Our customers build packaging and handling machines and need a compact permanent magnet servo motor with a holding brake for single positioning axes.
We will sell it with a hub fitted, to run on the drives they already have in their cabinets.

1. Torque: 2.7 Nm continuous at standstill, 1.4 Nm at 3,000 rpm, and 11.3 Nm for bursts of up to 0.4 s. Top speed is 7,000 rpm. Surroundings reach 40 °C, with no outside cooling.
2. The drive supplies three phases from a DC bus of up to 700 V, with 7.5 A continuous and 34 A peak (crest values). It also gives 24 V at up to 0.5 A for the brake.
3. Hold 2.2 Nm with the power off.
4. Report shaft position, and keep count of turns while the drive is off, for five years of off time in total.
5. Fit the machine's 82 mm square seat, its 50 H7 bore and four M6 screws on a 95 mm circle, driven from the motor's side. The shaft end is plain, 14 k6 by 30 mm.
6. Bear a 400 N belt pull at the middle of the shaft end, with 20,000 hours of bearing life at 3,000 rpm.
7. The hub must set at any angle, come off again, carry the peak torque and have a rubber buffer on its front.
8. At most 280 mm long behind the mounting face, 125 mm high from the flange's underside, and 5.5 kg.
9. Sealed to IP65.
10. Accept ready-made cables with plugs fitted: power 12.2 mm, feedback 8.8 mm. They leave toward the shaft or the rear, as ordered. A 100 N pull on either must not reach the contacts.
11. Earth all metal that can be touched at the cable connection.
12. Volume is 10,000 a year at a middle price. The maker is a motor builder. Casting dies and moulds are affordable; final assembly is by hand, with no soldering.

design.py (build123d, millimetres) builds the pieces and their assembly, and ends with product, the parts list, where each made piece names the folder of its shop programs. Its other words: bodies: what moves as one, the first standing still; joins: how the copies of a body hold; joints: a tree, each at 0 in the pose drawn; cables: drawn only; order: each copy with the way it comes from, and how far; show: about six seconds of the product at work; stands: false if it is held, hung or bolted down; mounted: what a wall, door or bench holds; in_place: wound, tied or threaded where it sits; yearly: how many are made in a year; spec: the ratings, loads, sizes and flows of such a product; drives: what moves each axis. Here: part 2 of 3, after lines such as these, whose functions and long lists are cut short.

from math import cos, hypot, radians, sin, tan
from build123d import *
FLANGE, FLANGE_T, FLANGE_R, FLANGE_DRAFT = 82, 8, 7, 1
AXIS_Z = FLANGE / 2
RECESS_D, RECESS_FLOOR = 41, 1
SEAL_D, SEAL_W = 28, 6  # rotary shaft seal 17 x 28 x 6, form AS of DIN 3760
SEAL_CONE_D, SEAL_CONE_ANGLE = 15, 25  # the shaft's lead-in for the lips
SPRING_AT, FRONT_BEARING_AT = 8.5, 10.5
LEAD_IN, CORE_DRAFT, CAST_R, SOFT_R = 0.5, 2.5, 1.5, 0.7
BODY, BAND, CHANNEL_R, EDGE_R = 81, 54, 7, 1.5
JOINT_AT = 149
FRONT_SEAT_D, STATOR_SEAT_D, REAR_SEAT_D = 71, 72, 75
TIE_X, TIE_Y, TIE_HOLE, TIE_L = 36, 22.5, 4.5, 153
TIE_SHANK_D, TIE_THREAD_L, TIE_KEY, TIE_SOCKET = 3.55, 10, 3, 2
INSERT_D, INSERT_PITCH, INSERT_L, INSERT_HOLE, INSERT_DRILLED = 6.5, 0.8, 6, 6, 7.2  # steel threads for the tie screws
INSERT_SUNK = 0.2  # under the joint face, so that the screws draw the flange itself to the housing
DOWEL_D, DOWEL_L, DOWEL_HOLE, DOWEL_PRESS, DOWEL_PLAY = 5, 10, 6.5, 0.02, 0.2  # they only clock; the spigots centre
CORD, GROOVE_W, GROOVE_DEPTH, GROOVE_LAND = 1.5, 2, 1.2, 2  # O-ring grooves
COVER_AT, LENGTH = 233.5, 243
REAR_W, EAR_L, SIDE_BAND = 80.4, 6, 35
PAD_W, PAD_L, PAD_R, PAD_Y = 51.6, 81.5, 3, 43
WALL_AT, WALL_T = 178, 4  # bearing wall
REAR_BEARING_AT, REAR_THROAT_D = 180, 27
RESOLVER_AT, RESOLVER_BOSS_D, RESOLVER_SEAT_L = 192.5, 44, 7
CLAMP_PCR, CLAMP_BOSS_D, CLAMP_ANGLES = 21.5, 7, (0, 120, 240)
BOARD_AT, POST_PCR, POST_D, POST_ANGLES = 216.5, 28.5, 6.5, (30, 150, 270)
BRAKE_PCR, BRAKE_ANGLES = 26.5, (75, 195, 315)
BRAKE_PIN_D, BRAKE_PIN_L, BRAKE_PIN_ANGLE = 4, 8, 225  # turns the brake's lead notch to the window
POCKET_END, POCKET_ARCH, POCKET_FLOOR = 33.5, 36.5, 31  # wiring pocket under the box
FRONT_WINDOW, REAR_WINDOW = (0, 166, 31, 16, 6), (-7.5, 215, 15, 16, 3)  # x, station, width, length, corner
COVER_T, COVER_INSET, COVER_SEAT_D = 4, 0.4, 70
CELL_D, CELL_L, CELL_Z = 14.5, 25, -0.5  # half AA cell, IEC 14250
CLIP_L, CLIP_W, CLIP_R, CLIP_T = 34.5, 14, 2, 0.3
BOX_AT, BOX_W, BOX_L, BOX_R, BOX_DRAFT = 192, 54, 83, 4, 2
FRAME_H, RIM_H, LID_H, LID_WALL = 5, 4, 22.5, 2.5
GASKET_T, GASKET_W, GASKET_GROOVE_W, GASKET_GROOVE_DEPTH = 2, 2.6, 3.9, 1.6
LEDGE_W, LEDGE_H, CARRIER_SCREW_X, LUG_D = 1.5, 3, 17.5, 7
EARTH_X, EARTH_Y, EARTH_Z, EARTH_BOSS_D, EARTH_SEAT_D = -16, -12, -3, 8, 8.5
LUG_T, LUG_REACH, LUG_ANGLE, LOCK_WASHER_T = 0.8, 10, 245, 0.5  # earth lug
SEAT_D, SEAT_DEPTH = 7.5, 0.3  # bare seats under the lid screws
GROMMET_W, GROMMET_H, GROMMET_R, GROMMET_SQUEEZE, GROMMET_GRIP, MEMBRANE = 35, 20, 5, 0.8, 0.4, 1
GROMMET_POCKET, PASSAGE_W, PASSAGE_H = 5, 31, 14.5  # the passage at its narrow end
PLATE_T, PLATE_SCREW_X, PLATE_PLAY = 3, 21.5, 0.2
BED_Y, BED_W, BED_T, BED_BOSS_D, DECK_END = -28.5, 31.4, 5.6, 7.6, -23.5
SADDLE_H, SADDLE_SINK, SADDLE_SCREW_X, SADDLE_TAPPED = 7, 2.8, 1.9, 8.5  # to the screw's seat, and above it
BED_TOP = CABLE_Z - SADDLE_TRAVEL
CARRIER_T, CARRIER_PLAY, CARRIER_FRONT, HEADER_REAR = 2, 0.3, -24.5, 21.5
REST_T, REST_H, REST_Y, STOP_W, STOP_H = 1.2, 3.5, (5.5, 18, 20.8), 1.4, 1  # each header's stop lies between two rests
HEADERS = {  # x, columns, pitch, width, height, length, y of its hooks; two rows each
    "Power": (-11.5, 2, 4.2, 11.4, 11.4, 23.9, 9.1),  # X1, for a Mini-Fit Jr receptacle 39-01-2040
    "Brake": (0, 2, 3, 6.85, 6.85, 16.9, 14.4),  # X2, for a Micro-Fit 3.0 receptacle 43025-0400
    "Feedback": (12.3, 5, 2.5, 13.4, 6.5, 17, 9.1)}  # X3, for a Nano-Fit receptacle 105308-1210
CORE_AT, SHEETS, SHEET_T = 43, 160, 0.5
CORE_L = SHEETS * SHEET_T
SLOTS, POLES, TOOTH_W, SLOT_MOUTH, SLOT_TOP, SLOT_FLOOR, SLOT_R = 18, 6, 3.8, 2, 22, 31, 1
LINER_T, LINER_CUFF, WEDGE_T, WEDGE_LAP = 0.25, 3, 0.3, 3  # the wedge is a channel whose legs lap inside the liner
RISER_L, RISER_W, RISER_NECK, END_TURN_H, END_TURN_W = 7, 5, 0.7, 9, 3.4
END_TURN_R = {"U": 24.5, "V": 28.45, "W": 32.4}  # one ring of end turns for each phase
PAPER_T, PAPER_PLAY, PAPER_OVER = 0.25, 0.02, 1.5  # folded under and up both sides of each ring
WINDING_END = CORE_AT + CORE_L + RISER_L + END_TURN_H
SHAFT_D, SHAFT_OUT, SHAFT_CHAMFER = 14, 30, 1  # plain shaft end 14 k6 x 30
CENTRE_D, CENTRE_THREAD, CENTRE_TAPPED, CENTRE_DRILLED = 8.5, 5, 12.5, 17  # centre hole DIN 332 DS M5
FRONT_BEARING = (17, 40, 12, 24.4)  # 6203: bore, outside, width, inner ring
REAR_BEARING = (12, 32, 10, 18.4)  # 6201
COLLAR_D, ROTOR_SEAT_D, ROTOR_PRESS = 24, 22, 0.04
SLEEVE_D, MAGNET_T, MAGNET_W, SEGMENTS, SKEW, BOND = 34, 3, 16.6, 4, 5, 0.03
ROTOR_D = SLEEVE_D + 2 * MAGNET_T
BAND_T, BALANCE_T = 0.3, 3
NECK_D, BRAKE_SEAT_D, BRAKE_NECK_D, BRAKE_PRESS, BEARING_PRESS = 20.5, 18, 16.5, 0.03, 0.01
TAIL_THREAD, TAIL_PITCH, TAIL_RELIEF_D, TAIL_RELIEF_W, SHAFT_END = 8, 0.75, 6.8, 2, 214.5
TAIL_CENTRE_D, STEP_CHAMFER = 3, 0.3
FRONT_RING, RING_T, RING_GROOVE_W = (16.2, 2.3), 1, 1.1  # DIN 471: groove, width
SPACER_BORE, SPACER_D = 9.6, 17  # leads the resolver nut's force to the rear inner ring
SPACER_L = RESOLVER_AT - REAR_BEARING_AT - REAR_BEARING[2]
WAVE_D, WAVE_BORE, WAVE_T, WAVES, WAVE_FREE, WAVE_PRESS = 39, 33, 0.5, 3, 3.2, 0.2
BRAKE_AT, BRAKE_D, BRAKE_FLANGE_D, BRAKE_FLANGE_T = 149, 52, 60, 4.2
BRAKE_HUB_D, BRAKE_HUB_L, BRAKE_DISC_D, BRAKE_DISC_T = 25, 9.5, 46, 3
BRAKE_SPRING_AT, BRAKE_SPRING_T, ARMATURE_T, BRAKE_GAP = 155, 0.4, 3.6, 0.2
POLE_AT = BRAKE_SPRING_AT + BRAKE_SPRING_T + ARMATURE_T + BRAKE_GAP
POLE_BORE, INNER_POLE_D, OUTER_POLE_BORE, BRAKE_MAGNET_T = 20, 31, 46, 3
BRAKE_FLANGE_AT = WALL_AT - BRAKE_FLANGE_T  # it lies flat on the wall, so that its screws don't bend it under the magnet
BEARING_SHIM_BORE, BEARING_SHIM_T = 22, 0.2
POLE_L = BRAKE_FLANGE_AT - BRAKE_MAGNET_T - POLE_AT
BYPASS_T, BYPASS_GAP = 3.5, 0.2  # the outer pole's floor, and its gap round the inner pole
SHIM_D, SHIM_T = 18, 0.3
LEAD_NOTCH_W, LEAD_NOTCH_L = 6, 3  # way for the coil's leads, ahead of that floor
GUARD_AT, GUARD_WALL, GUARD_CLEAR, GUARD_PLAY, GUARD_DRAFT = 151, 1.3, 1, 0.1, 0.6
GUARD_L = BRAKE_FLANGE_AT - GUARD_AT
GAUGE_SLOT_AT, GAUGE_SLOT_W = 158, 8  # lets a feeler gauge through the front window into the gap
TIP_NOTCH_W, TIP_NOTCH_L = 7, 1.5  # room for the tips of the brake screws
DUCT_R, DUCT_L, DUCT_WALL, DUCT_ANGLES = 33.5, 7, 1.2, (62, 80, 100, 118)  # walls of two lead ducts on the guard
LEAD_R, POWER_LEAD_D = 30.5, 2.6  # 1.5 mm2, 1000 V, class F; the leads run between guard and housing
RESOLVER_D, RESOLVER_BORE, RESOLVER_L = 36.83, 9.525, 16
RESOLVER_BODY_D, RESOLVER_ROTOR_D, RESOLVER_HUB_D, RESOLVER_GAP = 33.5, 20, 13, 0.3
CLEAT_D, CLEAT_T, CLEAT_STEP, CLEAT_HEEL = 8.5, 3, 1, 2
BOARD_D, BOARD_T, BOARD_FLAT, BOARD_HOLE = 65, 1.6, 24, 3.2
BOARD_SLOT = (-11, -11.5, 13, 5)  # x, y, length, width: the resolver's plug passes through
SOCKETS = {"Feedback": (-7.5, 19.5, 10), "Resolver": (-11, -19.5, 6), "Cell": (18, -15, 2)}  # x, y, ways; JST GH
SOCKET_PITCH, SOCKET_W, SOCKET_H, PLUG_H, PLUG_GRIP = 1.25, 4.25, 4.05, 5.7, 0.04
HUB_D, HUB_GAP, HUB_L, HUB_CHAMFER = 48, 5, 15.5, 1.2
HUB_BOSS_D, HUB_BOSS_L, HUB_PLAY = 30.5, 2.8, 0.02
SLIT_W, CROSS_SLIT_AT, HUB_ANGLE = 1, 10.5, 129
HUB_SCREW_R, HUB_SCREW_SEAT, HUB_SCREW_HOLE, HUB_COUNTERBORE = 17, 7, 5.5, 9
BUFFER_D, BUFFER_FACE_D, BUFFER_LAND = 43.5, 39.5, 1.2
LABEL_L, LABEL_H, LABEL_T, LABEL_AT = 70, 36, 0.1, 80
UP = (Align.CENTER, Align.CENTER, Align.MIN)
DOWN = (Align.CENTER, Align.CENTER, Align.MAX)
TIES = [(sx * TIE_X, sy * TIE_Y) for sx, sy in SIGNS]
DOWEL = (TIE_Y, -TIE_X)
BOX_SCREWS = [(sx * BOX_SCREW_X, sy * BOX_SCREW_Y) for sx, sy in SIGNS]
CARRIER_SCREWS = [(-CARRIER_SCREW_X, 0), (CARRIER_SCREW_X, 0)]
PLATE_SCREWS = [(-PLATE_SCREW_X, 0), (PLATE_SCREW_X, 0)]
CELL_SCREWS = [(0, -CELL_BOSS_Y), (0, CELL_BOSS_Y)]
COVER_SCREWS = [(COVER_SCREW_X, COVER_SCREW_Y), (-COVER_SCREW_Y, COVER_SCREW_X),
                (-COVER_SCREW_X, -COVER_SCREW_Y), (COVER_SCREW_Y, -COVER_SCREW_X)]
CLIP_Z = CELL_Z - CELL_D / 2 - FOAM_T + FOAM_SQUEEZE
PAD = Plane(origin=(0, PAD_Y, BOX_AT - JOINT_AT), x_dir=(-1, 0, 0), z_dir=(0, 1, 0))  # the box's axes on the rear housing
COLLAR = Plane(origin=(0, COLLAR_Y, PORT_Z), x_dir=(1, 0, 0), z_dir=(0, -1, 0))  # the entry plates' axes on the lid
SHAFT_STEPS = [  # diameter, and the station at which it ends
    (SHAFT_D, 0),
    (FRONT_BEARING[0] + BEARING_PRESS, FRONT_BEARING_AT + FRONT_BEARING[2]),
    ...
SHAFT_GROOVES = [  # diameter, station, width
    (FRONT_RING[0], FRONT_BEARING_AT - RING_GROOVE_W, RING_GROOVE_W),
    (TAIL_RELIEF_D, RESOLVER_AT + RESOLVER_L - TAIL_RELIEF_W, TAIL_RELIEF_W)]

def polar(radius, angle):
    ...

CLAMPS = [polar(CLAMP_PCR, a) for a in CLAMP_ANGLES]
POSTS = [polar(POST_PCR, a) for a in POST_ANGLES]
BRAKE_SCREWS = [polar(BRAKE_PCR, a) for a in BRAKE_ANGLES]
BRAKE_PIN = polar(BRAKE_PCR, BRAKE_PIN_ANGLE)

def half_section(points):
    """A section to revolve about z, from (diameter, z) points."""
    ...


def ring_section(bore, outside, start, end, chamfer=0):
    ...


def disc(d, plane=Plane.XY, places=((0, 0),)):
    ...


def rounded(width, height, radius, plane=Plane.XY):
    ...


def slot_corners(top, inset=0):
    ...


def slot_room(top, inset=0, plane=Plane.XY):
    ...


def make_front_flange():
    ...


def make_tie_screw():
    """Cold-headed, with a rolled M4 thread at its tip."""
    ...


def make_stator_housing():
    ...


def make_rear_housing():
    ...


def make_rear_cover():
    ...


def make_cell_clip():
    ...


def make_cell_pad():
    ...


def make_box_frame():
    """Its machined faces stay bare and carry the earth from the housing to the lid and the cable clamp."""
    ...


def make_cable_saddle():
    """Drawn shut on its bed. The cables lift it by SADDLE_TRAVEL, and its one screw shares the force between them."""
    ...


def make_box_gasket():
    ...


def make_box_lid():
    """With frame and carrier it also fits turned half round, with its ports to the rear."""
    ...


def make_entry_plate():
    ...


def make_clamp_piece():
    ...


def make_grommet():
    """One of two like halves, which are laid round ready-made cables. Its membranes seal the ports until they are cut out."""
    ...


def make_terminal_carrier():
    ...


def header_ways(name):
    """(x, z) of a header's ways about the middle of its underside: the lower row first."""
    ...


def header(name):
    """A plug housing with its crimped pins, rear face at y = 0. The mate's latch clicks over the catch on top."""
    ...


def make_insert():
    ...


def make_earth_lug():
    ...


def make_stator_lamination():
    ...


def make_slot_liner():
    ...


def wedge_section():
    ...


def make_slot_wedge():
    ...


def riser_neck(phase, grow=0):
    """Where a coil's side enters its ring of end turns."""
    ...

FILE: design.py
def coil(phase):
    """Two sides a pole pitch apart, closed by end turns in the phase's own ring; z = 0 is the middle of the core."""
    span, ring = 360 / POLES, END_TURN_R[phase]
    straight, rise = CORE_L / 2 + LINER_CUFF, CORE_L / 2 + RISER_L
    overhang = 3.2 / ring * 57.3
    with BuildPart() as half:
        for angle in (0, span):
            slot = Plane.XY.rotated((0, 0, angle))
            with BuildSketch(slot):
                add(slot_room(SLOT_TOP, LINER_T))
                add(wedge_section(), mode=Mode.SUBTRACT)
            extrude(amount=straight)
            with BuildSketch(slot.offset(straight)):
                Polygon(*slot_corners(SLOT_TOP + 2 * WEDGE_T, LINER_T + WEDGE_T + 0.05), align=None)
            with BuildSketch(slot.offset(rise - RISER_NECK)):
                add(riser_neck(phase))
            loft()
            with BuildSketch(slot.offset(rise)):
                add(riser_neck(phase))
            extrude(amount=-RISER_NECK)
        with BuildSketch(Plane.XZ.rotated((0, 0, -overhang))) as bundle:
            with Locations((ring, rise)):
                Rectangle(END_TURN_W, END_TURN_H, align=(Align.CENTER, Align.MIN))
            fillet(bundle.vertices().group_by(Axis.Y)[-1], 1.4)
        revolve(axis=Axis.Z, revolution_arc=span + 2 * overhang)
        mirror(about=Plane.XY)
    return half.part


def make_coil_u():
    return coil("U")


def make_coil_v():
    return coil("V")


def make_coil_w():
    return coil("W")


def phase_paper(phase):
    """A trough round one ring of end turns, whose underside is z = 0; only the phase's own coil sides pass its floor."""
    inner, outer = (2 * END_TURN_R[phase] + side * (END_TURN_W + 2 * PAPER_PLAY) for side in (-1, 1))
    top = END_TURN_H + PAPER_OVER
    with BuildPart() as paper:
        revolve(ring_section(inner - 2 * PAPER_T, outer + 2 * PAPER_T, -PAPER_T - PAPER_PLAY, top), Axis.Z)
        revolve(ring_section(inner, outer, -PAPER_PLAY, top), Axis.Z, mode=Mode.SUBTRACT)
        with BuildSketch():
            with PolarLocations(0, POLES):
                add(riser_neck(phase, 2 * PAPER_PLAY))
        extrude(amount=-1, mode=Mode.SUBTRACT)
    return paper.part


def make_thermistor():
    with BuildPart() as pill:
        extrude(rounded(2.6, 7, 1), 2)
    return pill.part


# ---------------------------------------------------------------- rotor

def shaft_profile():
    """(diameter, station) along the shaft, with a lead-in at each step."""
    c, track = STEP_CHAMFER, SHAFT_STEPS[1][0]
    points = [(SHAFT_D - 2 * SHAFT_CHAMFER, -SHAFT_OUT), (SHAFT_D, SHAFT_CHAMFER - SHAFT_OUT), (SHAFT_D, 0),
              (SEAL_CONE_D, 0), (track, (track - SEAL_CONE_D) / 2 / tan(radians(SEAL_CONE_ANGLE)))]
    for (d, end), (following, _) in zip(SHAFT_STEPS[1:], SHAFT_STEPS[2:]):
        points += [(d, end), (following - 2 * c, end), (following, end + c)] if following > d else \
                  [(d, end - c), (d - 2 * c, end), (following, end)]
    return points + [(TAIL_THREAD, SHAFT_END - 2 * c), (TAIL_THREAD - 4 * c, SHAFT_END)]


def make_shaft():
    cone = 1 / (2 * tan(radians(30)))  # depth of a 60 degree centre for each mm of diameter
    core_d = CENTRE_THREAD - 0.8
    with BuildPart() as shaft:
        revolve(half_section([
            (0, CENTRE_DRILLED - SHAFT_OUT + 0.3 * core_d), (core_d, CENTRE_DRILLED - SHAFT_OUT), (core_d, CENTRE_TAPPED - SHAFT_OUT),
            (CENTRE_THREAD, CENTRE_TAPPED - SHAFT_OUT), (CENTRE_THREAD, (CENTRE_D - CENTRE_THREAD) * cone - SHAFT_OUT),
            (CENTRE_D, -SHAFT_OUT), *shaft_profile(), (TAIL_CENTRE_D, SHAFT_END), (0, SHAFT_END - TAIL_CENTRE_D * cone)]), Axis.Z)
        for d, station, width in SHAFT_GROOVES:
            revolve(ring_section(d, COLLAR_D, station, station + width), Axis.Z, mode=Mode.SUBTRACT)
    return shaft.part


def ring(bore, outside, length, chamfer=0):
    with BuildPart() as part:
        revolve(ring_section(bore, outside, 0, length, chamfer), Axis.Z)
    return part.part


def make_rotor_sleeve():
    return ring(ROTOR_SEAT_D, SLEEVE_D, CORE_L, LEAD_IN)


def make_balance_ring():
    return ring(ROTOR_SEAT_D, ROTOR_D, BALANCE_T, STEP_CHAMFER)


def make_bearing_spacer():
    return ring(SPACER_BORE, SPACER_D, SPACER_L, STEP_CHAMFER)


def make_magnet():
    with BuildPart() as magnet:
        with BuildSketch():
            Circle(ROTOR_D / 2)
            Circle(SLEEVE_D / 2 + BOND, mode=Mode.SUBTRACT)
            Rectangle(ROTOR_D, MAGNET_W, align=(Align.MIN, Align.CENTER), mode=Mode.INTERSECT)
        extrude(amount=CORE_L / SEGMENTS - BOND)
    return magnet.part


def make_rotor_band():
    return ring(ROTOR_D, ROTOR_D + 2 * BAND_T, CORE_L + BALANCE_T)


def guard_bore():
    """Clear of the armature in front; behind it, a bonded seat on the outer pole."""
    step, slope = POLE_AT + 1 - GUARD_AT, 2 * tan(radians(GUARD_DRAFT))
    clear, seat = BRAKE_D + 2 * GUARD_CLEAR, BRAKE_D + GUARD_PLAY
    with BuildPart() as bore:
        revolve(half_section([(0, 0), (clear + step * slope, 0), (clear, step), (seat + (GUARD_L - step) * slope, step + 1),
                              (seat, GUARD_L), (0, GUARD_L)]), Axis.Z)
    return bore.part


def make_lead_guard():
    """Keeps the leads off the turning armature, and leads them in two ducts to the front window."""
    outside, slot_l = BRAKE_D + 2 * (GUARD_CLEAR + GUARD_WALL), BRAKE_FLANGE_AT - GAUGE_SLOT_AT
    with BuildPart() as guard:
        extrude(disc(outside + 0.2), GUARD_L, taper=2 * GUARD_DRAFT)
        for angle in DUCT_ANGLES:
            with BuildSketch(Plane.XY.rotated((0, 0, angle))):
                Rectangle(DUCT_R, DUCT_WALL, align=(Align.MIN, Align.CENTER))
            extrude(amount=DUCT_L, taper=GUARD_DRAFT)
        add(guard_bore(), mode=Mode.SUBTRACT)
        for angle, width, length in [(90, GAUGE_SLOT_W, slot_l)] + [(a, TIP_NOTCH_W, TIP_NOTCH_L) for a in BRAKE_ANGLES]:
            with BuildSketch(Plane.YZ.rotated((0, 0, angle))):
                with Locations((0, GUARD_L)):
                    Trapezoid(width + 0.5, length, 89, rotation=180, align=(Align.CENTER, Align.MIN))
            extrude(amount=outside, mode=Mode.SUBTRACT)
    return guard.part


def make_clamp_hub():
    screw = Plane(origin=(HUB_SCREW_R, 0, CROSS_SLIT_AT / 2), x_dir=(1, 0, 0), z_dir=(0, 1, 0))
    bore, end, c = SHAFT_D + HUB_PLAY, HUB_L + HUB_BOSS_L, STEP_CHAMFER
    with BuildPart() as hub:
        revolve(half_section([
            (bore, LEAD_IN), (bore + 2 * LEAD_IN, 0), (HUB_D - 2 * c, 0), (HUB_D, c), (HUB_D, HUB_L - HUB_CHAMFER),
            (HUB_D - 2 * HUB_CHAMFER, HUB_L), (HUB_BOSS_D, HUB_L), (HUB_BOSS_D, end - c), (HUB_BOSS_D - 2 * c, end), (bore, end)]), Axis.Z)
        with Locations((0, 0, CROSS_SLIT_AT)):
            Box(2 * HUB_D, HUB_D, SLIT_W, align=(Align.CENTER, Align.MIN, Align.MIN), mode=Mode.SUBTRACT)
        Box(HUB_D, SLIT_W, CROSS_SLIT_AT + SLIT_W, align=(Align.MIN, Align.CENTER, Align.MIN), mode=Mode.SUBTRACT)
        extrude(disc(5, screw), HUB_D / 2, mode=Mode.SUBTRACT)
        extrude(disc(HUB_SCREW_HOLE, screw), -HUB_SCREW_SEAT, mode=Mode.SUBTRACT)
        extrude(disc(HUB_COUNTERBORE, screw.offset(-HUB_SCREW_SEAT)), -HUB_D / 2, mode=Mode.SUBTRACT)
    return hub.part


def make_buffer_ring():
    with BuildPart() as buffer:
        revolve(half_section([(HUB_BOSS_D + 2 * BOND, 0), (BUFFER_D, 0), (BUFFER_D, BUFFER_LAND),
                              (BUFFER_FACE_D, HUB_BOSS_L), (HUB_BOSS_D + 2 * BOND, HUB_BOSS_L)]), Axis.Z)
    return buffer.part


# ---------------------------------------------------------------- bought units

def make_brake_inner_pole():
    """With the flange, and the spigot that centres the brake and stops the bearing's outer ring."""
    back, tip, spigot = WALL_AT - POLE_AT, REAR_BEARING_AT - BEARING_SHIM_T - POLE_AT, REAR_BEARING[1] - 0.03
    with BuildPart() as pole:
        revolve(half_section([
            (POLE_BORE, 0), (INNER_POLE_D, 0), (INNER_POLE_D, back - BRAKE_FLANGE_T), (BRAKE_FLANGE_D, back - BRAKE_FLANGE_T),
            (BRAKE_FLANGE_D, back), (spigot, back), (spigot, tip - STEP_CHAMFER), (spigot - 2 * STEP_CHAMFER, tip), (REAR_THROAT_D, tip),
            (REAR_THROAT_D, back), (POLE_BORE, back)]), Axis.Z)
        extrude(disc(3, Plane.XY.offset(back), BRAKE_SCREWS), -BRAKE_FLANGE_T, mode=Mode.SUBTRACT)
        extrude(disc(BRAKE_PIN_D + DOWEL_PLAY, Plane.XY.offset(back), [BRAKE_PIN]), -BRAKE_FLANGE_T, mode=Mode.SUBTRACT)
    return pole.part


def make_brake_outer_pole():
    """A cup whose floor lies on the magnet. To release, the coil turns the magnet's flux from the armature into the bypass gap."""
    with BuildPart() as pole:
        revolve(ring_section(OUTER_POLE_BORE, BRAKE_D, 0, POLE_L), Axis.Z)
        revolve(ring_section(INNER_POLE_D + 2 * BYPASS_GAP, BRAKE_D, POLE_L - BYPASS_T, POLE_L), Axis.Z)
        with Locations((0, BRAKE_D / 2, POLE_L)):
            Box(LEAD_NOTCH_W, 8, LEAD_NOTCH_L + BYPASS_T, align=DOWN, mode=Mode.SUBTRACT)
    return pole.part


def make_brake_hub():
    disc_end = BRAKE_SPRING_AT - BRAKE_AT
    with BuildPart() as hub:
        revolve(ring_section(BRAKE_SEAT_D, BRAKE_HUB_D, 0, BRAKE_HUB_L, STEP_CHAMFER), Axis.Z)
        revolve(ring_section(BRAKE_HUB_D - 1, BRAKE_DISC_D, disc_end - BRAKE_DISC_T, disc_end), Axis.Z)
    return hub.part


def make_resolver_stator():
    step, bore = RESOLVER_SEAT_L + CLEAT_STEP, RESOLVER_ROTOR_D + 2 * RESOLVER_GAP
    with BuildPart() as stator:
        revolve(half_section([
            (RESOLVER_BODY_D - 2, 0), (RESOLVER_D - 2 * STEP_CHAMFER, 0), (RESOLVER_D, STEP_CHAMFER), (RESOLVER_D, step),
            (RESOLVER_BODY_D, step), (RESOLVER_BODY_D, RESOLVER_L), (RESOLVER_BODY_D - 2, RESOLVER_L),
            (RESOLVER_BODY_D - 2, RESOLVER_L - 5), (bore, RESOLVER_L - 5), (bore, 1), (RESOLVER_BODY_D - 2, 1)]), Axis.Z)
    return stator.part


def make_resolver_rotor():
    with BuildPart() as rotor:
        revolve(ring_section(RESOLVER_BORE, RESOLVER_HUB_D, 0, RESOLVER_L, 0.2), Axis.Z)
        revolve(ring_section(RESOLVER_HUB_D - 1, RESOLVER_ROTOR_D, 1, RESOLVER_L - 5), Axis.Z)
    return rotor.part


def make_resolver_clamp():
    """Its heel stands on the boss and its toe on the resolver; the screw between them draws both down."""
    with BuildPart() as cleat:
        Cylinder(CLEAT_D / 2, CLEAT_T, align=UP)
        Cylinder(1.6, CLEAT_T, align=UP, mode=Mode.SUBTRACT)
        with Locations((-CLAMP_PCR, 0)):
            Cylinder(CLAMP_PCR + CLEAT_HEEL, CLEAT_STEP, align=UP, mode=Mode.SUBTRACT)
    return cleat.part


def make_feedback_board():
    with BuildPart() as board:
        with BuildSketch():
            Circle(BOARD_D / 2)
            with Locations((0, BOARD_FLAT)):
                Rectangle(BOARD_D, BOARD_D, align=(Align.CENTER, Align.MIN), mode=Mode.SUBTRACT)
            with Locations(*POSTS):
                Circle(BOARD_HOLE / 2, mode=Mode.SUBTRACT)
            with Locations(BOARD_SLOT[:2]):
                SlotOverall(*BOARD_SLOT[2:], mode=Mode.SUBTRACT)
        extrude(amount=BOARD_T)
    return board.part


def socket(ways):
    width = (ways + 2.6) * SOCKET_PITCH
    with BuildPart() as part:
        Box(width, SOCKET_W, SOCKET_H, align=UP)
        with Locations((0, 0, 1)):
            Box(width - 1.4, SOCKET_W - 1.4, SOCKET_H, align=UP, mode=Mode.SUBTRACT)
        with Locations((0, SOCKET_W / 2, 1)):
            Box(2, 2, SOCKET_H, align=UP, mode=Mode.SUBTRACT)  # keyway
    return part.part


def plug(ways):
    with BuildPart() as part:
        Box((ways + 2.6) * SOCKET_PITCH - 1.4, SOCKET_W - 1.4 + PLUG_GRIP, PLUG_H, align=UP)
        with Locations((0, SOCKET_W / 2 - 0.6)):
            Box(1.8, 1.2, PLUG_H, align=UP)  # key and latch
    return part.part


def make_cell():
    with BuildPart() as cell:
        Cylinder(CELL_D / 2, CELL_L)
        fillet(cell.edges().filter_by(GeomType.CIRCLE), 0.6)
    return cell.part

def make_shaft_seal():
    """Its open side and sealing lip face out, toward water and gear oil. Grease between this and the second lip wets both."""
    lip = FRONT_BEARING[0] - 0.3
    with BuildPart() as seal:
        revolve(half_section([
            (SEAL_D - 3, 0), (SEAL_D - 1, 0), (SEAL_D + 0.1, 0.5), (SEAL_D + 0.1, SEAL_W - 0.5), (SEAL_D - 1, SEAL_W),
            (lip + 0.2, SEAL_W), (lip + 0.2, 5.7), (lip + 2.4, 4.8), (lip + 1.8, 4), (lip, 2.4), (lip + 2, 1), (lip + 4.6, 1),
            (lip + 4, 4), (SEAL_D - 3, 4)]), Axis.Z)
    return seal.part


def make_wave_spring():
    """Drawn nearly as fitted, a little into the bearing's outer ring; it is pressed down from WAVE_FREE."""
    swing = (FRONT_BEARING_AT - SPRING_AT + WAVE_PRESS - WAVE_T) / 2
    edges = [Edge.make_spline([(*polar(d / 2, a), swing * (1 + cos(radians(WAVES * a)))) for a in range(0, 360, 10)], periodic=True)
             for d in (WAVE_BORE, WAVE_D)]
    with BuildPart() as spring:
        add(Solid.extrude(Face.make_surface_from_curves(*edges), (0, 0, WAVE_T)))
    return spring.part


def retaining_ring(groove_d, width):
    with BuildPart() as part:
        with BuildSketch():
            with Locations((-0.3, 0)):
                Circle(groove_d / 2 + width - 0.3)
            with Locations(*[polar(groove_d / 2 + 1.6, a) for a in (-17, 17)]):
                Circle(1.7)
                Circle(0.8, mode=Mode.SUBTRACT)
            Circle(groove_d / 2, mode=Mode.SUBTRACT)
            Rectangle(groove_d, 1.2, align=(Align.MIN, Align.CENTER), mode=Mode.SUBTRACT)
        extrude(amount=RING_T)
    return part.part


def bearing_rings(bore, outside, width, inner_d):
    pitch_r, ball_r = (bore + outside) / 4, 0.145 * (outside - bore)
    with BuildPart() as inner:
        revolve(ring_section(bore, inner_d, 0, width, STEP_CHAMFER), Axis.Z)
        with Locations((0, 0, width / 2)):
            Torus(pitch_r, ball_r + 0.03, mode=Mode.SUBTRACT)
    with BuildPart() as outer:
        revolve(ring_section(inner_d + 0.5, outside, 0, width, STEP_CHAMFER), Axis.Z)
        with Locations((0, 0, width / 2)):
            Torus(pitch_r, ball_r)
    return inner.part, outer.part


def o_ring(seat_d):
    """Drawn round; it is squeezed by a fifth between the seat and the groove's floor."""
    with BuildPart() as part:
        Torus((seat_d - GROOVE_DEPTH) / 2, CORD / 2)
    return part.part


def cap_screw(d, length):
    """ISO 4762."""
    head, key = {3: (5.5, 2.5), 4: (7, 3), 5: (8.5, 4)}[d]
    with BuildPart() as screw:
        revolve(half_section([(0, -length), (0.77 * d, -length), (d, 0.12 * d - length), (d, 0), (head, 0),
                              (head, 0.9 * d), (head - 0.2 * d, d), (0, d)]), Axis.Z)
        with BuildSketch(Plane.XY.offset(d)):
            RegularPolygon(key / 2, 6, major_radius=False)
        extrude(amount=-0.55 * d, mode=Mode.SUBTRACT)
    return screw.part


def torx_screw(d, length):
    """ISO 14580, cheese head with a hexalobular socket."""
    head, height, points = {3: (5.5, 2.4, 2.8), 4: (7, 3.1, 3.9)}[d]
    with BuildPart() as screw:
        revolve(half_section([(0, -length), (0.77 * d, -length), (d, 0.12 * d - length), (d, 0), (head, 0),
                              (head, height), (0, height)]), Axis.Z)
        fillet(screw.edges().group_by(Axis.Z)[-1].filter_by(GeomType.CIRCLE), 0.25 * d)
        with BuildSketch(Plane.XY.offset(height)):
            Circle(points / 2)
            with PolarLocations(0.53 * points, 6):
                Circle(0.18 * points, mode=Mode.SUBTRACT)
        extrude(amount=-height / 2, mode=Mode.SUBTRACT)
    return screw.part


def bonding_screw(length):
    """An M4 screw with a captive serrated washer, which bites into the metal under it; the teeth are left off"""
    with BuildPart() as screw:
        with Locations((0, 0, LOCK_WASHER_T)):
            add(torx_screw(4, length))
        Cylinder(3.6, LOCK_WASHER_T, align=UP)
    return screw.part


def make_resolver_nut():
    """ISO 4035 M8 x 0.75."""
    with BuildPart() as nut:
        with BuildSketch():
            RegularPolygon(6.5, 6, major_radius=False)
        extrude(amount=4)
        revolve(half_section([(TAIL_THREAD, 0), (13, 0), (15.1, 0.8), (15.1, 3.2), (13, 4), (TAIL_THREAD, 4)]), Axis.Z, mode=Mode.INTERSECT)
    return nut.part


def pin(d, length):
    with BuildPart() as part:
        Cylinder(d / 2, length, align=UP)
        chamfer(part.edges().filter_by(GeomType.CIRCLE), d / 10)
    return part.part


def make_rating_plate():
    with BuildPart() as plate:
        extrude(rounded(LABEL_L, LABEL_H, 2), LABEL_T)
    return plate.part


# ---------------------------------------------------------------- places

MOTOR = Plane(origin=(0, 0, AXIS_Z), x_dir=(-1, 0, 0), z_dir=(0, 1, 0)).location
BOX = MOTOR * Pos(0, 0, JOINT_AT) * PAD.location
LID = BOX * Pos(0, 0, FRAME_H)
ENTRY = LID * COLLAR.location
CARRIER = BOX * Pos(0, 0, LEDGE_H)
EARTH = BOX * Pos(EARTH_X, EARTH_Y, EARTH_Z)
HUB = Location((0, -HUB_GAP, AXIS_Z), (90, 0, 0)) * Rot(0, 0, HUB_ANGLE)
SLOT_PITCH = 360 / SLOTS
COIL_SLOTS = {phase: [first + 6 * n for n in range(3)] for phase, first in (("U", 4), ("V", 0), ("W", 2))}  # each coil's first slot
COIL_ANGLES = {phase: [slot * SLOT_PITCH for slot in slots] for phase, slots in COIL_SLOTS.items()}
THERMISTOR_ANGLE = 101
MAGNET_PLACES = [(CORE_AT + n * CORE_L / SEGMENTS, n * SKEW + k * 360 / POLES) for n in range(SEGMENTS) for k in range(POLES)]


def at(station, x=0, y=0, turn=0):
    return MOTOR * Pos(x, y, station) * Rot(0, 0, turn)


def under_end_turns(phase):
    turn = COIL_ANGLES[phase][0]
    return at(CORE_AT - RISER_L, turn=turn) * Rot(180, 0, 0), at(CORE_AT + CORE_L + RISER_L, turn=turn)


def on_carrier(name):
    return CARRIER * Pos(HEADERS[name][0], HEADER_REAR, CARRIER_T + REST_H)


def on_board(name, lift=0):
    return at(BOARD_AT + BOARD_T + lift, *SOCKETS[name][:2])


if __name__ == "__main__":
    lamination, liner, wedge, magnet = make_stator_lamination(), make_slot_liner(), make_slot_wedge(), make_magnet()
    coil_u, coil_v, coil_w = make_coil_u(), make_coil_v(), make_coil_w()
    paper_u, paper_v, paper_w = phase_paper("U"), phase_paper("V"), phase_paper("W")
    balance_ring, gasket, dowel, cleat = make_balance_ring(), make_box_gasket(), pin(DOWEL_D, DOWEL_L), make_resolver_clamp()
    insert, grommet = make_insert(), make_grommet()
    front_inner, front_outer = bearing_rings(*FRONT_BEARING)
    rear_inner, rear_outer = bearing_rings(*REAR_BEARING)
    tie_screw, m3x6, m3x8, m3x10 = make_tie_screw(), cap_screw(3, 6), cap_screw(3, 8), cap_screw(3, 10)
    lid_screw, plate_screw, cover_screw, clip_screw = bonding_screw(16), bonding_screw(12), torx_screw(3, 8), torx_screw(3, 6)
    groove_mid = GROOVE_LAND + GROOVE_W / 2
    assembly = Compound(children=[
        at(0) * make_front_flange(),  # Front flange-1
        at(FLANGE_T) * make_stator_housing(),  # Stator housing-1
        at(JOINT_AT) * make_rear_housing(),  # Rear housing-1
        at(COVER_AT) * make_rear_cover(),  # Rear cover-1
        *[at(FLANGE_T - INSERT_SUNK, x, y) * insert for x, y in TIES],  # Thread insert
        *[at(JOINT_AT + EAR_L, x, y) * tie_screw for x, y in TIES],  # Tie screw
        *[at(station - DOWEL_L / 2, *DOWEL) * dowel for station in (FLANGE_T, JOINT_AT)],  # Dowel
        *[at(COVER_AT + COVER_T, x, y) * cover_screw for x, y in COVER_SCREWS],  # Cover screw
        at(FLANGE_T + groove_mid) * o_ring(FRONT_SEAT_D),  # Flange O-ring-1
        at(JOINT_AT - groove_mid) * o_ring(REAR_SEAT_D),  # Housing O-ring-1
        at(COVER_AT - groove_mid) * o_ring(COVER_SEAT_D),  # Cover O-ring-1
        at(RECESS_FLOOR) * make_shaft_seal(),  # Shaft seal-1
        at(LABEL_AT, -BODY / 2) * Rot(0, -90, 0) * make_rating_plate(),  # Rating plate-1
        *[at(CORE_AT + k * SHEET_T) * lamination for k in range(SHEETS)],  # Stator lamination
        *[at(CORE_AT - LINER_CUFF, turn=k * SLOT_PITCH) * liner for k in range(SLOTS)],  # Slot liner
        *[at(CORE_AT - LINER_CUFF, turn=k * SLOT_PITCH) * wedge for k in range(SLOTS)],  # Slot wedge
        *[at(CORE_AT + CORE_L / 2, turn=a) * coil_u for a in COIL_ANGLES["U"]],  # Coil U
        *[at(CORE_AT + CORE_L / 2, turn=a) * coil_v for a in COIL_ANGLES["V"]],  # Coil V
        *[at(CORE_AT + CORE_L / 2, turn=a) * coil_w for a in COIL_ANGLES["W"]],  # Coil W
        *[place * paper_u for place in under_end_turns("U")],  # Phase paper U
        *[place * paper_v for place in under_end_turns("V")],  # Phase paper V
        *[place * paper_w for place in under_end_turns("W")],  # Phase paper W
        at(WINDING_END, *polar(END_TURN_R["U"], THERMISTOR_ANGLE), THERMISTOR_ANGLE) * make_thermistor(),  # Thermistor-1
        at(0) * make_shaft(),  # Shaft-1
        at(CORE_AT) * make_rotor_sleeve(),  # Rotor sleeve-1
        *[at(station) * balance_ring for station in (CORE_AT - BALANCE_T, CORE_AT + CORE_L)],  # Balance ring
        *[at(station, turn=angle) * magnet for station, angle in MAGNET_PLACES],  # Magnet
        at(CORE_AT - BALANCE_T / 2) * make_rotor_band(),  # Rotor band-1
        at(FRONT_BEARING_AT) * front_inner,  # Front bearing inner ring-1
        at(FRONT_BEARING_AT) * front_outer,  # Front bearing outer ring-1
        at(REAR_BEARING_AT) * rear_inner,  # Rear bearing inner ring-1
        at(REAR_BEARING_AT) * rear_outer,  # Rear bearing outer ring-1
        at(FRONT_BEARING_AT - RING_T) * retaining_ring(*FRONT_RING),  # Front retaining ring-1
        at(RESOLVER_AT - SPACER_L) * make_bearing_spacer(),  # Bearing spacer-1
        at(SPRING_AT) * make_wave_spring(),  # Wave spring-1
        at(REAR_BEARING_AT - SHIM_T) * ring(REAR_BEARING[0] + 0.1, SHIM_D, SHIM_T),  # Brake shim-1
        at(REAR_BEARING_AT - BEARING_SHIM_T) * ring(BEARING_SHIM_BORE, REAR_BEARING[1] - 0.1, BEARING_SHIM_T),  # Bearing shim-1
        at(BRAKE_AT) * make_brake_hub(),  # Brake hub-1
        at(BRAKE_SPRING_AT) * ring(BRAKE_HUB_D, BRAKE_DISC_D, BRAKE_SPRING_T),  # Brake spring-1
        at(BRAKE_SPRING_AT + BRAKE_SPRING_T) * ring(BRAKE_HUB_D + 1, BRAKE_D, ARMATURE_T),  # Brake armature-1
        at(POLE_AT) * make_brake_inner_pole(),  # Brake inner pole-1
        at(POLE_AT) * make_brake_outer_pole(),  # Brake outer pole-1
        at(POLE_AT + POLE_L) * ring(INNER_POLE_D + 8, BRAKE_D - 2, BRAKE_MAGNET_T),  # Brake magnet-1
        at(POLE_AT + 1) * ring(INNER_POLE_D, OUTER_POLE_BORE, POLE_L - BYPASS_T - 1),  # Brake coil-1
        at(GUARD_AT) * make_lead_guard(),  # Lead guard-1
        at(WALL_AT + WALL_T - BRAKE_PIN_L, *BRAKE_PIN) * pin(BRAKE_PIN_D, BRAKE_PIN_L),  # Brake dowel-1
        *[at(WALL_AT + WALL_T, x, y) * m3x8 for x, y in BRAKE_SCREWS],  # Brake screw
        at(RESOLVER_AT) * make_resolver_stator(),  # Resolver stator-1
        at(RESOLVER_AT + RESOLVER_L - 5) * ring(RESOLVER_ROTOR_D + 1, RESOLVER_BODY_D - 2, 4, 0.8),  # Resolver stator winding-1
        at(RESOLVER_AT) * make_resolver_rotor(),  # Resolver rotor-1
        at(RESOLVER_AT + RESOLVER_L - 5) * ring(RESOLVER_HUB_D, RESOLVER_ROTOR_D - 1, 4, 0.8),  # Resolver rotor winding-1
        at(RESOLVER_AT + RESOLVER_L) * make_resolver_nut(),  # Resolver nut-1
        *[at(RESOLVER_AT + RESOLVER_SEAT_L, *polar(CLAMP_PCR, a), a) * cleat for a in CLAMP_ANGLES],  # Resolver clamp
        *[at(RESOLVER_AT + RESOLVER_SEAT_L + CLEAT_T, x, y) * m3x8 for x, y in CLAMPS],  # Resolver screw
        at(BOARD_AT) * make_feedback_board(),  # Feedback board-1
        *[at(BOARD_AT + BOARD_T, x, y) * m3x6 for x, y in POSTS],  # Board screw
        on_board("Feedback") * socket(SOCKETS["Feedback"][2]),  # Feedback socket-1
        on_board("Resolver") * socket(SOCKETS["Resolver"][2]),  # Resolver socket-1
        on_board("Cell") * socket(SOCKETS["Cell"][2]),  # Cell socket-1
        on_board("Feedback", 1) * plug(SOCKETS["Feedback"][2]),  # Feedback plug-1
        on_board("Resolver", 1) * plug(SOCKETS["Resolver"][2]),  # Resolver plug-1
        on_board("Cell", 1) * plug(SOCKETS["Cell"][2]),  # Cell plug-1
        at(COVER_AT + CELL_Z) * Rot(0, 90, 0) * make_cell(),  # Cell-1
        at(COVER_AT + CLIP_Z) * make_cell_pad(),  # Cell pad-1
        at(COVER_AT + CLIP_Z - CLIP_T) * make_cell_clip(),  # Cell clip-1
        *[at(COVER_AT + CLIP_Z - CLIP_T, x, y) * Rot(180, 0, 0) * clip_screw for x, y in CELL_SCREWS],  # Clip screw
        BOX * make_box_frame(),  # Box frame-1
        *[BOX * Pos(0, 0, z) * gasket for z in (0, FRAME_H - GASKET_T)],  # Box gasket
        CARRIER * make_terminal_carrier(),  # Terminal carrier-1
        *[CARRIER * Pos(x, y, CARRIER_T) * m3x10 for x, y in CARRIER_SCREWS],  # Carrier screw
        on_carrier("Power") * header("Power"),  # Power header-1
        on_carrier("Brake") * header("Brake"),  # Brake header-1
        on_carrier("Feedback") * header("Feedback"),  # Feedback header-1
        BOX * make_cable_saddle(),  # Cable saddle-1
        BOX * Pos(SADDLE_SCREW_X, BED_Y, BED_TOP + SADDLE_H) * torx_screw(3, 14),  # Saddle screw-1
        EARTH * Rot(0, 0, LUG_ANGLE) * make_earth_lug(),  # Earth lug-1
        EARTH * Pos(0, 0, LUG_T) * ring(4.3, 8, LOCK_WASHER_T),  # Earth washer-1
        EARTH * Pos(0, 0, LUG_T + LOCK_WASHER_T) * cap_screw(4, 8),  # Earth screw-1
        LID * make_box_lid(),  # Box lid-1
        *[LID * Pos(x, y, RIM_H - SEAT_DEPTH) * lid_screw for x, y in BOX_SCREWS],  # Lid screw
        *[ENTRY * Pos(0, 0, (GROMMET_SQUEEZE - GROMMET_POCKET) / 2) * Rot(turn, 0, 0) * grommet for turn in (0, 180)],  # Grommet
        ENTRY * make_clamp_piece(),  # Clamp piece-1
        ENTRY * make_entry_plate(),  # Entry plate-1
        *[ENTRY * Pos(x, y, 2 * PLATE_T) * plate_screw for x, y in PLATE_SCREWS],  # Plate screw
        HUB * make_clamp_hub(),  # Clamp hub-1
        HUB * Pos(0, 0, HUB_L) * make_buffer_ring(),  # Buffer ring-1
        HUB * Pos(HUB_SCREW_R, -HUB_SCREW_SEAT, CROSS_SLIT_AT / 2) * Rot(90, 0, 0) * cap_screw(5, 16),  # Hub screw-1
    ])


# ---------------------------------------------------------------- product

def copies(name, count):
    return [f"{name}-{k + 1}" for k in range(count)]


def made(name, material, finish, **more):
    return {name: {"folder": name.lower().replace(" ", "_"), "material": material, "finish": finish, **more}}


def bought(name, sold_as, finish=None, material=None, **more):
    return {name: {"bought": sold_as, **({"finish": finish} if finish else {}), **({"material": material} if material else {}), **more}}


def thread(male, d, start, end):
    return {"male": male, "d": d, "pitch": {3: 0.5, 4: 0.7}[d], "from": list(start), "to": list(end)}


def torx(name, d, length):
    return bought(name, f"hexalobular cheese head screw ISO 14580 M{d}x{length}, black zinc", "blackened steel", "steel",
                  threads=[thread(True, d, (0, 0, 0), (0, 0, -length))])


def bonding(name, length):
    return bought(name, f"hexalobular cheese head screw ISO 14580 M4x{length} with captive serrated lock washer, black zinc",
                  "blackened steel", "steel", threads=[thread(True, 4, (0, 0, 0), (0, 0, LOCK_WASHER_T - length))])


def outward(angle):
    x, y = polar(1, angle)
    return [round(-x, 4), 0, round(y, 4)]


def lead(d, colour, *points):
    """A wire through (x, y, station, heading) points in the motor's own axes."""
    return {"d": d, "finish": f"{colour} plastic", "through": [
        ["frame", [round(-x, 2), round(station, 2), round(AXIS_Z + y, 2)], [round(-u, 3), round(w, 3), round(v, 3)]]
        for x, y, station, (u, v, w) in points]}


def bent_lead(d, colour, *corners):
    """A wire in straight runs between (x, y, station) corners, bent round each with a radius of three diameters."""
    corners = [Vector(corner) for corner in corners]
    ways = [(b - a).normalized() for a, b in zip(corners, corners[1:])]
    points = [(corners[0], ways[0])]
    for corner, before, after in zip(corners[1:], ways, ways[1:]):
        reach = 3 * d * tan(radians(before.get_angle(after)) / 2)
        points += [(corner - before * reach, before), (corner + after * reach, after)]
    points.append((corners[-1], ways[-1]))
    apart = points[:1] + [b for a, b in zip(points, points[1:]) if (b[0] - a[0]).length > d / 2]
    return lead(d, colour, *[(*place, tuple(way)) for place, way in apart[:-1] + points[-1:]])


def in_box(x, y, z):
    """A point of the terminal box, in the motor's own axes."""
    return -x, PAD_Y + z, BOX_AT + y


def over_floor(x, d):
    """The height in the box of a lead that lies on the pocket's floor."""
    return ((POCKET_ARCH + d / 2 + 0.2) ** 2 - x * x) ** 0.5 - PAD_Y


def up_to_header(name, n, z, behind, aside=0):
    """From the height z under the carrier, in a loop round its rear edge, to one way of a header."""
    x, height = header_ways(name)[n]
    x, height, y = x + HEADERS[name][0], height + LEDGE_H + CARRIER_T + REST_H, HEADER_REAR + behind
    return [in_box(x + aside, y, z), in_box(x + aside, y, height), in_box(x, HEADER_REAR, height)]


def plug_way(name, n):
    x, y, ways = SOCKETS[name]
    return x + (n - (ways - 1) / 2) * SOCKET_PITCH, y, BOARD_AT + BOARD_T + 1 + PLUG_H


def coil_link(first, start, second, end):
    """An insulated jumper behind the end turns, from one coil's end to the next one's start; it clears the paper between phases."""
    a, b = END_TURN_R[first], END_TURN_R[second]
    lift, steep = (1.2, 0.3) if first == second else (3.2, 1.6)
    return lead(1, "brown", *[(*polar(a + (b - a) * t, start + (end - start) * t), WINDING_END + height,
                               (*polar(1, start + (end - start) * t + 90), rise))
                              for t, height, rise in ((0, 0, steep), (0.5, lift, 0), (1, 0, -steep))])


def through_duct(angle):
    """Two corners of a lead's way along the guard: where it enters a duct, and where it rises into the front window."""
    return (*polar(LEAD_R, angle), GUARD_AT - 3), (*polar(LEAD_R, angle), GUARD_AT + DUCT_L + 2.5)


def winding_leads():
    """Each phase lead is spliced to its first coil in the end turns."""
    span, d, leads = 360 / POLES, POWER_LEAD_D, []
    for phase, start, duct, knees, x, way, aside in (("U", 77, 76.4, (3.4, 9), -5, 3, 3.1), ("W", 71, 71, (2.1, 5.8), -7.7, 1, 0.4),
                                                     ("V", 56, 65.6, (3.2, 9), -10.4, 2, 1.9)):
        ring_at, z, angles = polar(END_TURN_R[phase] - 0.1, start), over_floor(x, d), COIL_ANGLES[phase]
        leads.append(bent_lead(d, "black", (*ring_at, WINDING_END), (*ring_at, WINDING_END + knees[0]),
                               (*polar(LEAD_R, duct), WINDING_END + knees[1]), through_duct(duct)[1],
                               in_box(x, CARRIER_FRONT, z), in_box(x, 0, z), *up_to_header("Power", way, z, 3 * d + 0.1, aside)))
        leads += [coil_link(phase, a + span + 3, phase, a + 2 * span - 3) for a in angles[:2]]
    ends = {phase: angles[0] + 5 * span for phase, angles in COIL_ANGLES.items()}
    return leads + [coil_link("V", ends["V"], "W", ends["W"] - 2), coil_link("W", ends["W"] + 2, "U", ends["U"])]  # star point


def thermistor_leads():
    leads = []
    for way, x, angle in ((0, -0.7, THERMISTOR_ANGLE + 3), (1, 0.7, THERMISTOR_ANGLE + 6)):
        pill, (enters, rises), z = polar(END_TURN_R["U"], angle - 2), through_duct(angle), over_floor(0, 1) + 1.7
        leads.append(bent_lead(1, "blue", (*pill, WINDING_END + 2), (*pill, WINDING_END + 3.5), enters, rises,
                               in_box(-rises[0], BED_Y, z), in_box(x, EARTH_Y, z), in_box(x, 0, z), *up_to_header("Brake", way, z, 3.8)))
    return leads


def brake_leads():
    station, z = POLE_AT + POLE_L - BYPASS_T - LEAD_NOTCH_L / 2, over_floor(0, 1.2)
    return [bent_lead(1.2, colour, (-x, OUTER_POLE_BORE / 2, station), (-x, PAD_Y + z, station), in_box(x, HEADER_REAR, z),
                      *up_to_header("Brake", way, z, 5.4)) for way, x, colour in ((2, -0.7, "red"), (3, 0.7, "white"))]


def earth_lead():
    d, z = POWER_LEAD_D, EARTH_Z + LUG_T / 2
    barrel = [in_box(EARTH_X - x, EARTH_Y - y, z) for x, y in (polar(LUG_REACH, LUG_ANGLE), polar(LUG_REACH + d, LUG_ANGLE))]
    return bent_lead(d, "#8fb52a", *barrel, *up_to_header("Power", 0, z - 1.1, 3 * d + 0.1, -0.8))


def feedback_leads():
    """Their loop under the carrier is the slack for a box that is turned half round."""
    leads = []
    for n in range(SOCKETS["Feedback"][2]):
        x, y, station = plug_way("Feedback", n)
        upper, floor, over = n % 2, over_floor(x, 0.9), BOARD_FLAT + 2.5
        z, rises_at = 0.8 - 1.2 * upper, REAR_WINDOW[1] - 2
        leads.append(bent_lead(0.9, "grey", (x, y, station), (x, y, station + 3.5), (x, over, station + 3.5), (x, over, rises_at),
                               (x, PAD_Y + floor, rises_at), in_box(-x, -2, floor), in_box(-x, -2, z),
                               *up_to_header("Feedback", 4 - n // 2 + 5 * upper, z, 2.9 + 1.2 * upper)))
    return leads


def resolver_leads():
    leads = []
    for n, colour in enumerate(("white", "orange", "red", "black", "yellow", "blue")):  # R1, R2, S1, S3, S2, S4
        x, y, station = plug_way("Resolver", n)
        bend = (BOARD_SLOT[1] - y) / 2
        leads.append(lead(0.9, colour, (*polar(14.3, 212 + 5.5 * n), RESOLVER_AT + RESOLVER_L - 1, (0, 0, 1)),
                          (x, y + 2 * bend, BOARD_AT, (0, 0, 1)), (x, y + 2 * bend, station, (0, 0, 1)),
                          (x, y + bend, station + bend, (0, -1, 0)), (x, y, station, (0, 0, -1))))
    return leads


def cell_leads():
    """Both lie in a loop in the cover, which can be laid aside to pull their plug."""
    level = COVER_AT + CELL_Z
    plus, minus = plug_way("Cell", 1), plug_way("Cell", 0)
    return [lead(1, "red", (CELL_L / 2, 0, level, (1, 0, 0)), (20, 9, level + 2, (0, 1, 0.3)), (0, 25, level + 5, (-1, 0, 0)),
                 (-25, 0, level + 5, (0, -1, 0)), (0, -25, level + 4, (1, 0, 0)), (14, -19, level + 1, (1, 1, -0.4)), (*plus, (0, 0, -1))),
            lead(1, "black", (-CELL_L / 2, 0, level, (-1, 0, 0)), (-19, 9, level + 1, (0, 1, 0.2)), (0, 22, level + 3, (1, 0, 0)),
                 (24, 2, level + 2, (0, -1, 0)), (19, -10, level + 1, (-0.4, -1, -0.3)), (*minus, (0, 0, -1)))]


BLACK, DIE_CAST = "#1d1e20 paint", "aluminium A380"
BRAKE = "permanent magnet holding brake 2.2 Nm, 24 V 8 W, field assembly"
ARMATURE = "armature with hub and flat spring, for the 2.2 Nm holding brake"
RESOLVER = "frameless brushless resolver, size 15, 3 pole pairs"
WIRE = "enamelled copper wire 0.85 mm, class F, coil of 28 turns"
PAPER = "creped aramid paper tape 0.25 x 25, class F"
FRONT, REAR, ABOVE = [0, -1, 0], [0, 1, 0], [0, 0, 1]
LAMINATIONS, LINERS, WEDGES = copies("Stator lamination", SHEETS), copies("Slot liner", SLOTS), copies("Slot wedge", SLOTS)
MAGNETS = copies("Magnet", POLES * SEGMENTS)
COILS = {f"Coil {phase}-{n + 1}": slot for phase, slots in COIL_SLOTS.items() for n, slot in enumerate(slots)}
BRAKE_ROTOR = ["Brake hub-1", "Brake spring-1", "Brake armature-1"]
BRAKE_FIELD = ["Brake inner pole-1", "Brake outer pole-1", "Brake magnet-1", "Brake coil-1"]
RESOLVER_ROTOR = ["Resolver rotor-1", "Resolver rotor winding-1"]
RESOLVER_STATOR = ["Resolver stator-1", "Resolver stator winding-1"]
HUB_WAY = [round(v, 4) for v in (HUB * Pos(0, -1, 0)).position - HUB.position]

product = {
    "name": "Permanent magnet servo motor, 82 mm flange, with brake and multiturn resolver",
    "yearly": 10000,
    "pieces": {
        **made("Front flange", DIE_CAST, "aluminium"),
        **made("Stator housing", "aluminium 6063-T6", BLACK),
        **made("Rear housing", DIE_CAST, BLACK),
        **made("Rear cover", DIE_CAST, BLACK),
        **made("Box frame", DIE_CAST, BLACK),
        **made("Box lid", DIE_CAST, BLACK),
        **made("Entry plate", DIE_CAST, BLACK),
        **made("Clamp piece", DIE_CAST, BLACK),
        **made("Cable saddle", DIE_CAST, "aluminium"),
        **made("Grommet", "rubber NBR", "black rubber"),
        **made("Box gasket", "rubber NBR", "black rubber"),
        **made("Terminal carrier", "PA6-GF30 V0", "#3f8a4f plastic"),
        **made("Stator lamination", "electrical steel M400-50A", "steel"),
        **made("Shaft", "steel C45", "steel"),
        **made("Rotor sleeve", "steel C45", "steel"),
        **made("Bearing spacer", "steel C45", "steel"),
        **made("Balance ring", "brass C360", "brass"),
        **made("Lead guard", "PA6-GF30 V0", "black plastic"),
        **made("Clamp hub", "aluminium 6061-T6", "aluminium"),
        **made("Buffer ring", "rubber NBR", "#5c5d60 plastic"),  # grey rubber
        **made("Tie screw", "bolt steel 23MnB4", "blackened steel", threads=[thread(True, 4, (0, 0, TIE_THREAD_L - TIE_L), (0, 0, -TIE_L))]),
        **made("Cell clip", "stainless spring steel 301", "stainless steel"),
        **made("Cell pad", "foam", "#b5523b plastic"),  # self-adhesive silicone sponge
        **made("Feedback board", "FR4", "green plastic"),
        **bought("Slot liner", "folded slot liner, aramid paper 0.25 mm", "#e8dfc0 plastic", "aramid paper", grams=0.5),

        **bought("Slot wedge", "formed slot closure, aramid laminate 0.3 mm, class F", "#e8dfc0 plastic", "aramid paper", grams=0.25),
        # The wire is bought and wound in place; each coil is drawn as one bundle
        **bought("Coil U", WIRE, "copper", "copper", grams=42),
        **bought("Coil V", WIRE, "copper", "copper", grams=44),
        **bought("Coil W", WIRE, "copper", "copper", grams=46),
        **bought("Phase paper U", PAPER, "#e8dfc0 plastic", "aramid paper", grams=0.9),
        **bought("Phase paper V", PAPER, "#e8dfc0 plastic", "aramid paper", grams=1.1),
        **bought("Phase paper W", PAPER, "#e8dfc0 plastic", "aramid paper", grams=1.2),
        **bought("Thermistor", "NTC winding thermistor 32 kohm, insulated", "blue plastic", "epoxy", grams=0.3),
        **bought("Magnet", "NdFeB arc magnet N38UH, R20 x R17 x 16.6 x 20", "nickel", "neodymium magnet", grams=7.7),
        **bought("Rotor band", "aramid roving wetted with epoxy", "#c9a83a plastic", "aramid cord", grams=4.4,
                 flexible=True),  # only while it is wound on; it cures hard
        **bought("Front bearing inner ring", "BEARING 6203"),
        **bought("Front bearing outer ring", "BEARING 6203"),
        **bought("Rear bearing inner ring", "BEARING 6201"),
        **bought("Rear bearing outer ring", "BEARING 6201"),
        **bought("Front retaining ring", "circlip DIN 471 17x1", "blackened steel", "spring steel", flexible=True),
        **bought("Wave spring", f"bearing preload wave spring washer {WAVE_D} x {WAVE_BORE} x {WAVE_T}, {WAVE_FREE} high when free, 80 N at 2",
                 "blackened steel", "spring steel", flexible=True),
        **bought("Shaft seal", "rotary shaft lip seal 17x28x6, form AS with two lips, greased", "black rubber", "rubber FKM", grams=5),
        **bought("Flange O-ring", "ORING 68x1.5"),
        **bought("Housing O-ring", "ORING 72x1.5"),
        **bought("Cover O-ring", "ORING 67x1.5"),
        **bought("Brake shim", f"shim ring DIN 988 {REAR_BEARING[0]}x{SHIM_D}x{SHIM_T}", "steel", "steel"),
        **bought("Bearing shim", f"shim ring DIN 988 {BEARING_SHIM_BORE}x{REAR_BEARING[1]}x{BEARING_SHIM_T}", "steel", "steel"),
        **bought("Brake hub", ARMATURE, "stainless steel", "stainless steel", grams=45),
        **bought("Brake spring", ARMATURE, "blackened steel", "spring steel", grams=3),
        **bought("Brake armature", ARMATURE, "steel", "steel", grams=46),
        **bought("Brake inner pole", BRAKE, "zinc steel", "steel", grams=130,
                 threads=[thread(False, 3, (x, y, WALL_AT - POLE_AT), (x, y, BRAKE_FLANGE_AT - POLE_AT)) for x, y in BRAKE_SCREWS]),
        **bought("Brake outer pole", BRAKE, "zinc steel", "steel", grams=65),
        **bought("Brake magnet", BRAKE, "nickel", "neodymium magnet", grams=17),  # grade N35SH
        **bought("Brake coil", BRAKE, "copper", "copper", grams=27),
        **bought("Resolver stator", RESOLVER, "stainless steel", "steel", grams=45),
        **bought("Resolver stator winding", RESOLVER, "#5d7a35 plastic", "copper", grams=7),
        **bought("Resolver rotor", RESOLVER, "stainless steel", "steel", grams=20),
        **bought("Resolver rotor winding", RESOLVER, "#5d7a35 plastic", "copper", grams=3),
        **bought("Resolver nut", "ISO4035 M8x0.75"),
        **bought("Resolver clamp", "synchro clamp for M3, 8.5 mm", "stainless steel", "stainless steel"),
        **bought("Feedback socket", "JST GH socket BM10B-GHS-TBT, 10 way", "white plastic", "PA6", grams=0.4),
        **bought("Resolver socket", "JST GH socket BM06B-GHS-TBT, 6 way", "white plastic", "PA6", grams=0.3),
        **bought("Cell socket", "JST GH socket BM02B-GHS-TBT, 2 way", "white plastic", "PA6", grams=0.1),
        **bought("Feedback plug", "JST GH plug GHR-10V-S, 10 way", "white plastic", "PA6", grams=0.3),
        **bought("Resolver plug", "JST GH plug GHR-06V-S, 6 way", "white plastic", "PA6", grams=0.2),
        **bought("Cell plug", "JST GH plug GHR-02V-S, 2 way", "white plastic", "PA6", grams=0.1),
        **bought("Power header", "latching plug Molex Mini-Fit Jr 39-01-2046, 4 way, V0, crimp pins 600 V 13 A", "white plastic", "PA6", grams=3),
        **bought("Brake header", "latching plug Molex Micro-Fit 3.0 43020-0401, 4 way, V0, crimp pins 5 A", "black plastic", "PA6", grams=1),
        **bought("Feedback header", "latching plug Molex Nano-Fit 201444-2210, 10 way, V0, crimp pins", "white plastic", "PA6", grams=1.6),
        **bought("Cell", "primary lithium cell ER14250, 3.6 V 1.2 Ah, sleeved, with leads", "#5b3f9a plastic", "steel", grams=9),
        **bought("Earth lug", "crimp ring terminal DIN 46234 4-2.5", "tin", "copper"),
        **bought("Earth washer", "toothed lock washer DIN 6797 A 4.3", "zinc steel", "spring steel"),
        **bought("Rating plate", "self-adhesive foil label 70 x 36", "aluminium", "aluminium", grams=0.5),
        **bought("Dowel", f"ISO2338 {DOWEL_D}x{DOWEL_L}"),
        **bought("Brake dowel", f"ISO2338 {BRAKE_PIN_D}x{BRAKE_PIN_L}"),
        **bought("Thread insert", f"self-tapping steel thread insert M4, {INSERT_D} x {INSERT_L}", "zinc steel", "steel", threads=[
            thread(False, 4, (0, 0, 0), (0, 0, -INSERT_L)),
            {"male": True, "d": INSERT_D, "pitch": -INSERT_PITCH, "from": [0, 0, 0], "to": [0, 0, -INSERT_L]}]),
        **bought("Brake screw", "ISO4762 M3x8"),
        **bought("Resolver screw", "ISO4762 M3x8"),
        **bought("Board screw", "ISO4762 M3x6"),
        **bought("Carrier screw", "ISO4762 M3x10"),
        **bought("Earth screw", "ISO4762 M4x8"),
        **bought("Hub screw", "ISO4762 M5x16", "blackened steel"),
        **bonding("Lid screw", 16),
        **bonding("Plate screw", 12),
        **torx("Cover screw", 3, 8),
        **torx("Clip screw", 3, 6),
        **torx("Saddle screw", 3, 14),
    },
    "bodies": {
        "frame": ["Front flange-1"],
        "rotor": ["Shaft-1", "Rotor sleeve-1", *copies("Balance ring", 2), *MAGNETS, "Rotor band-1", "Front bearing inner ring-1",
                  "Rear bearing inner ring-1", "Front retaining ring-1", "Bearing spacer-1", *BRAKE_ROTOR, *RESOLVER_ROTOR,
                  "Brake shim-1", "Resolver nut-1", "Clamp hub-1", "Buffer ring-1", "Hub screw-1"]},
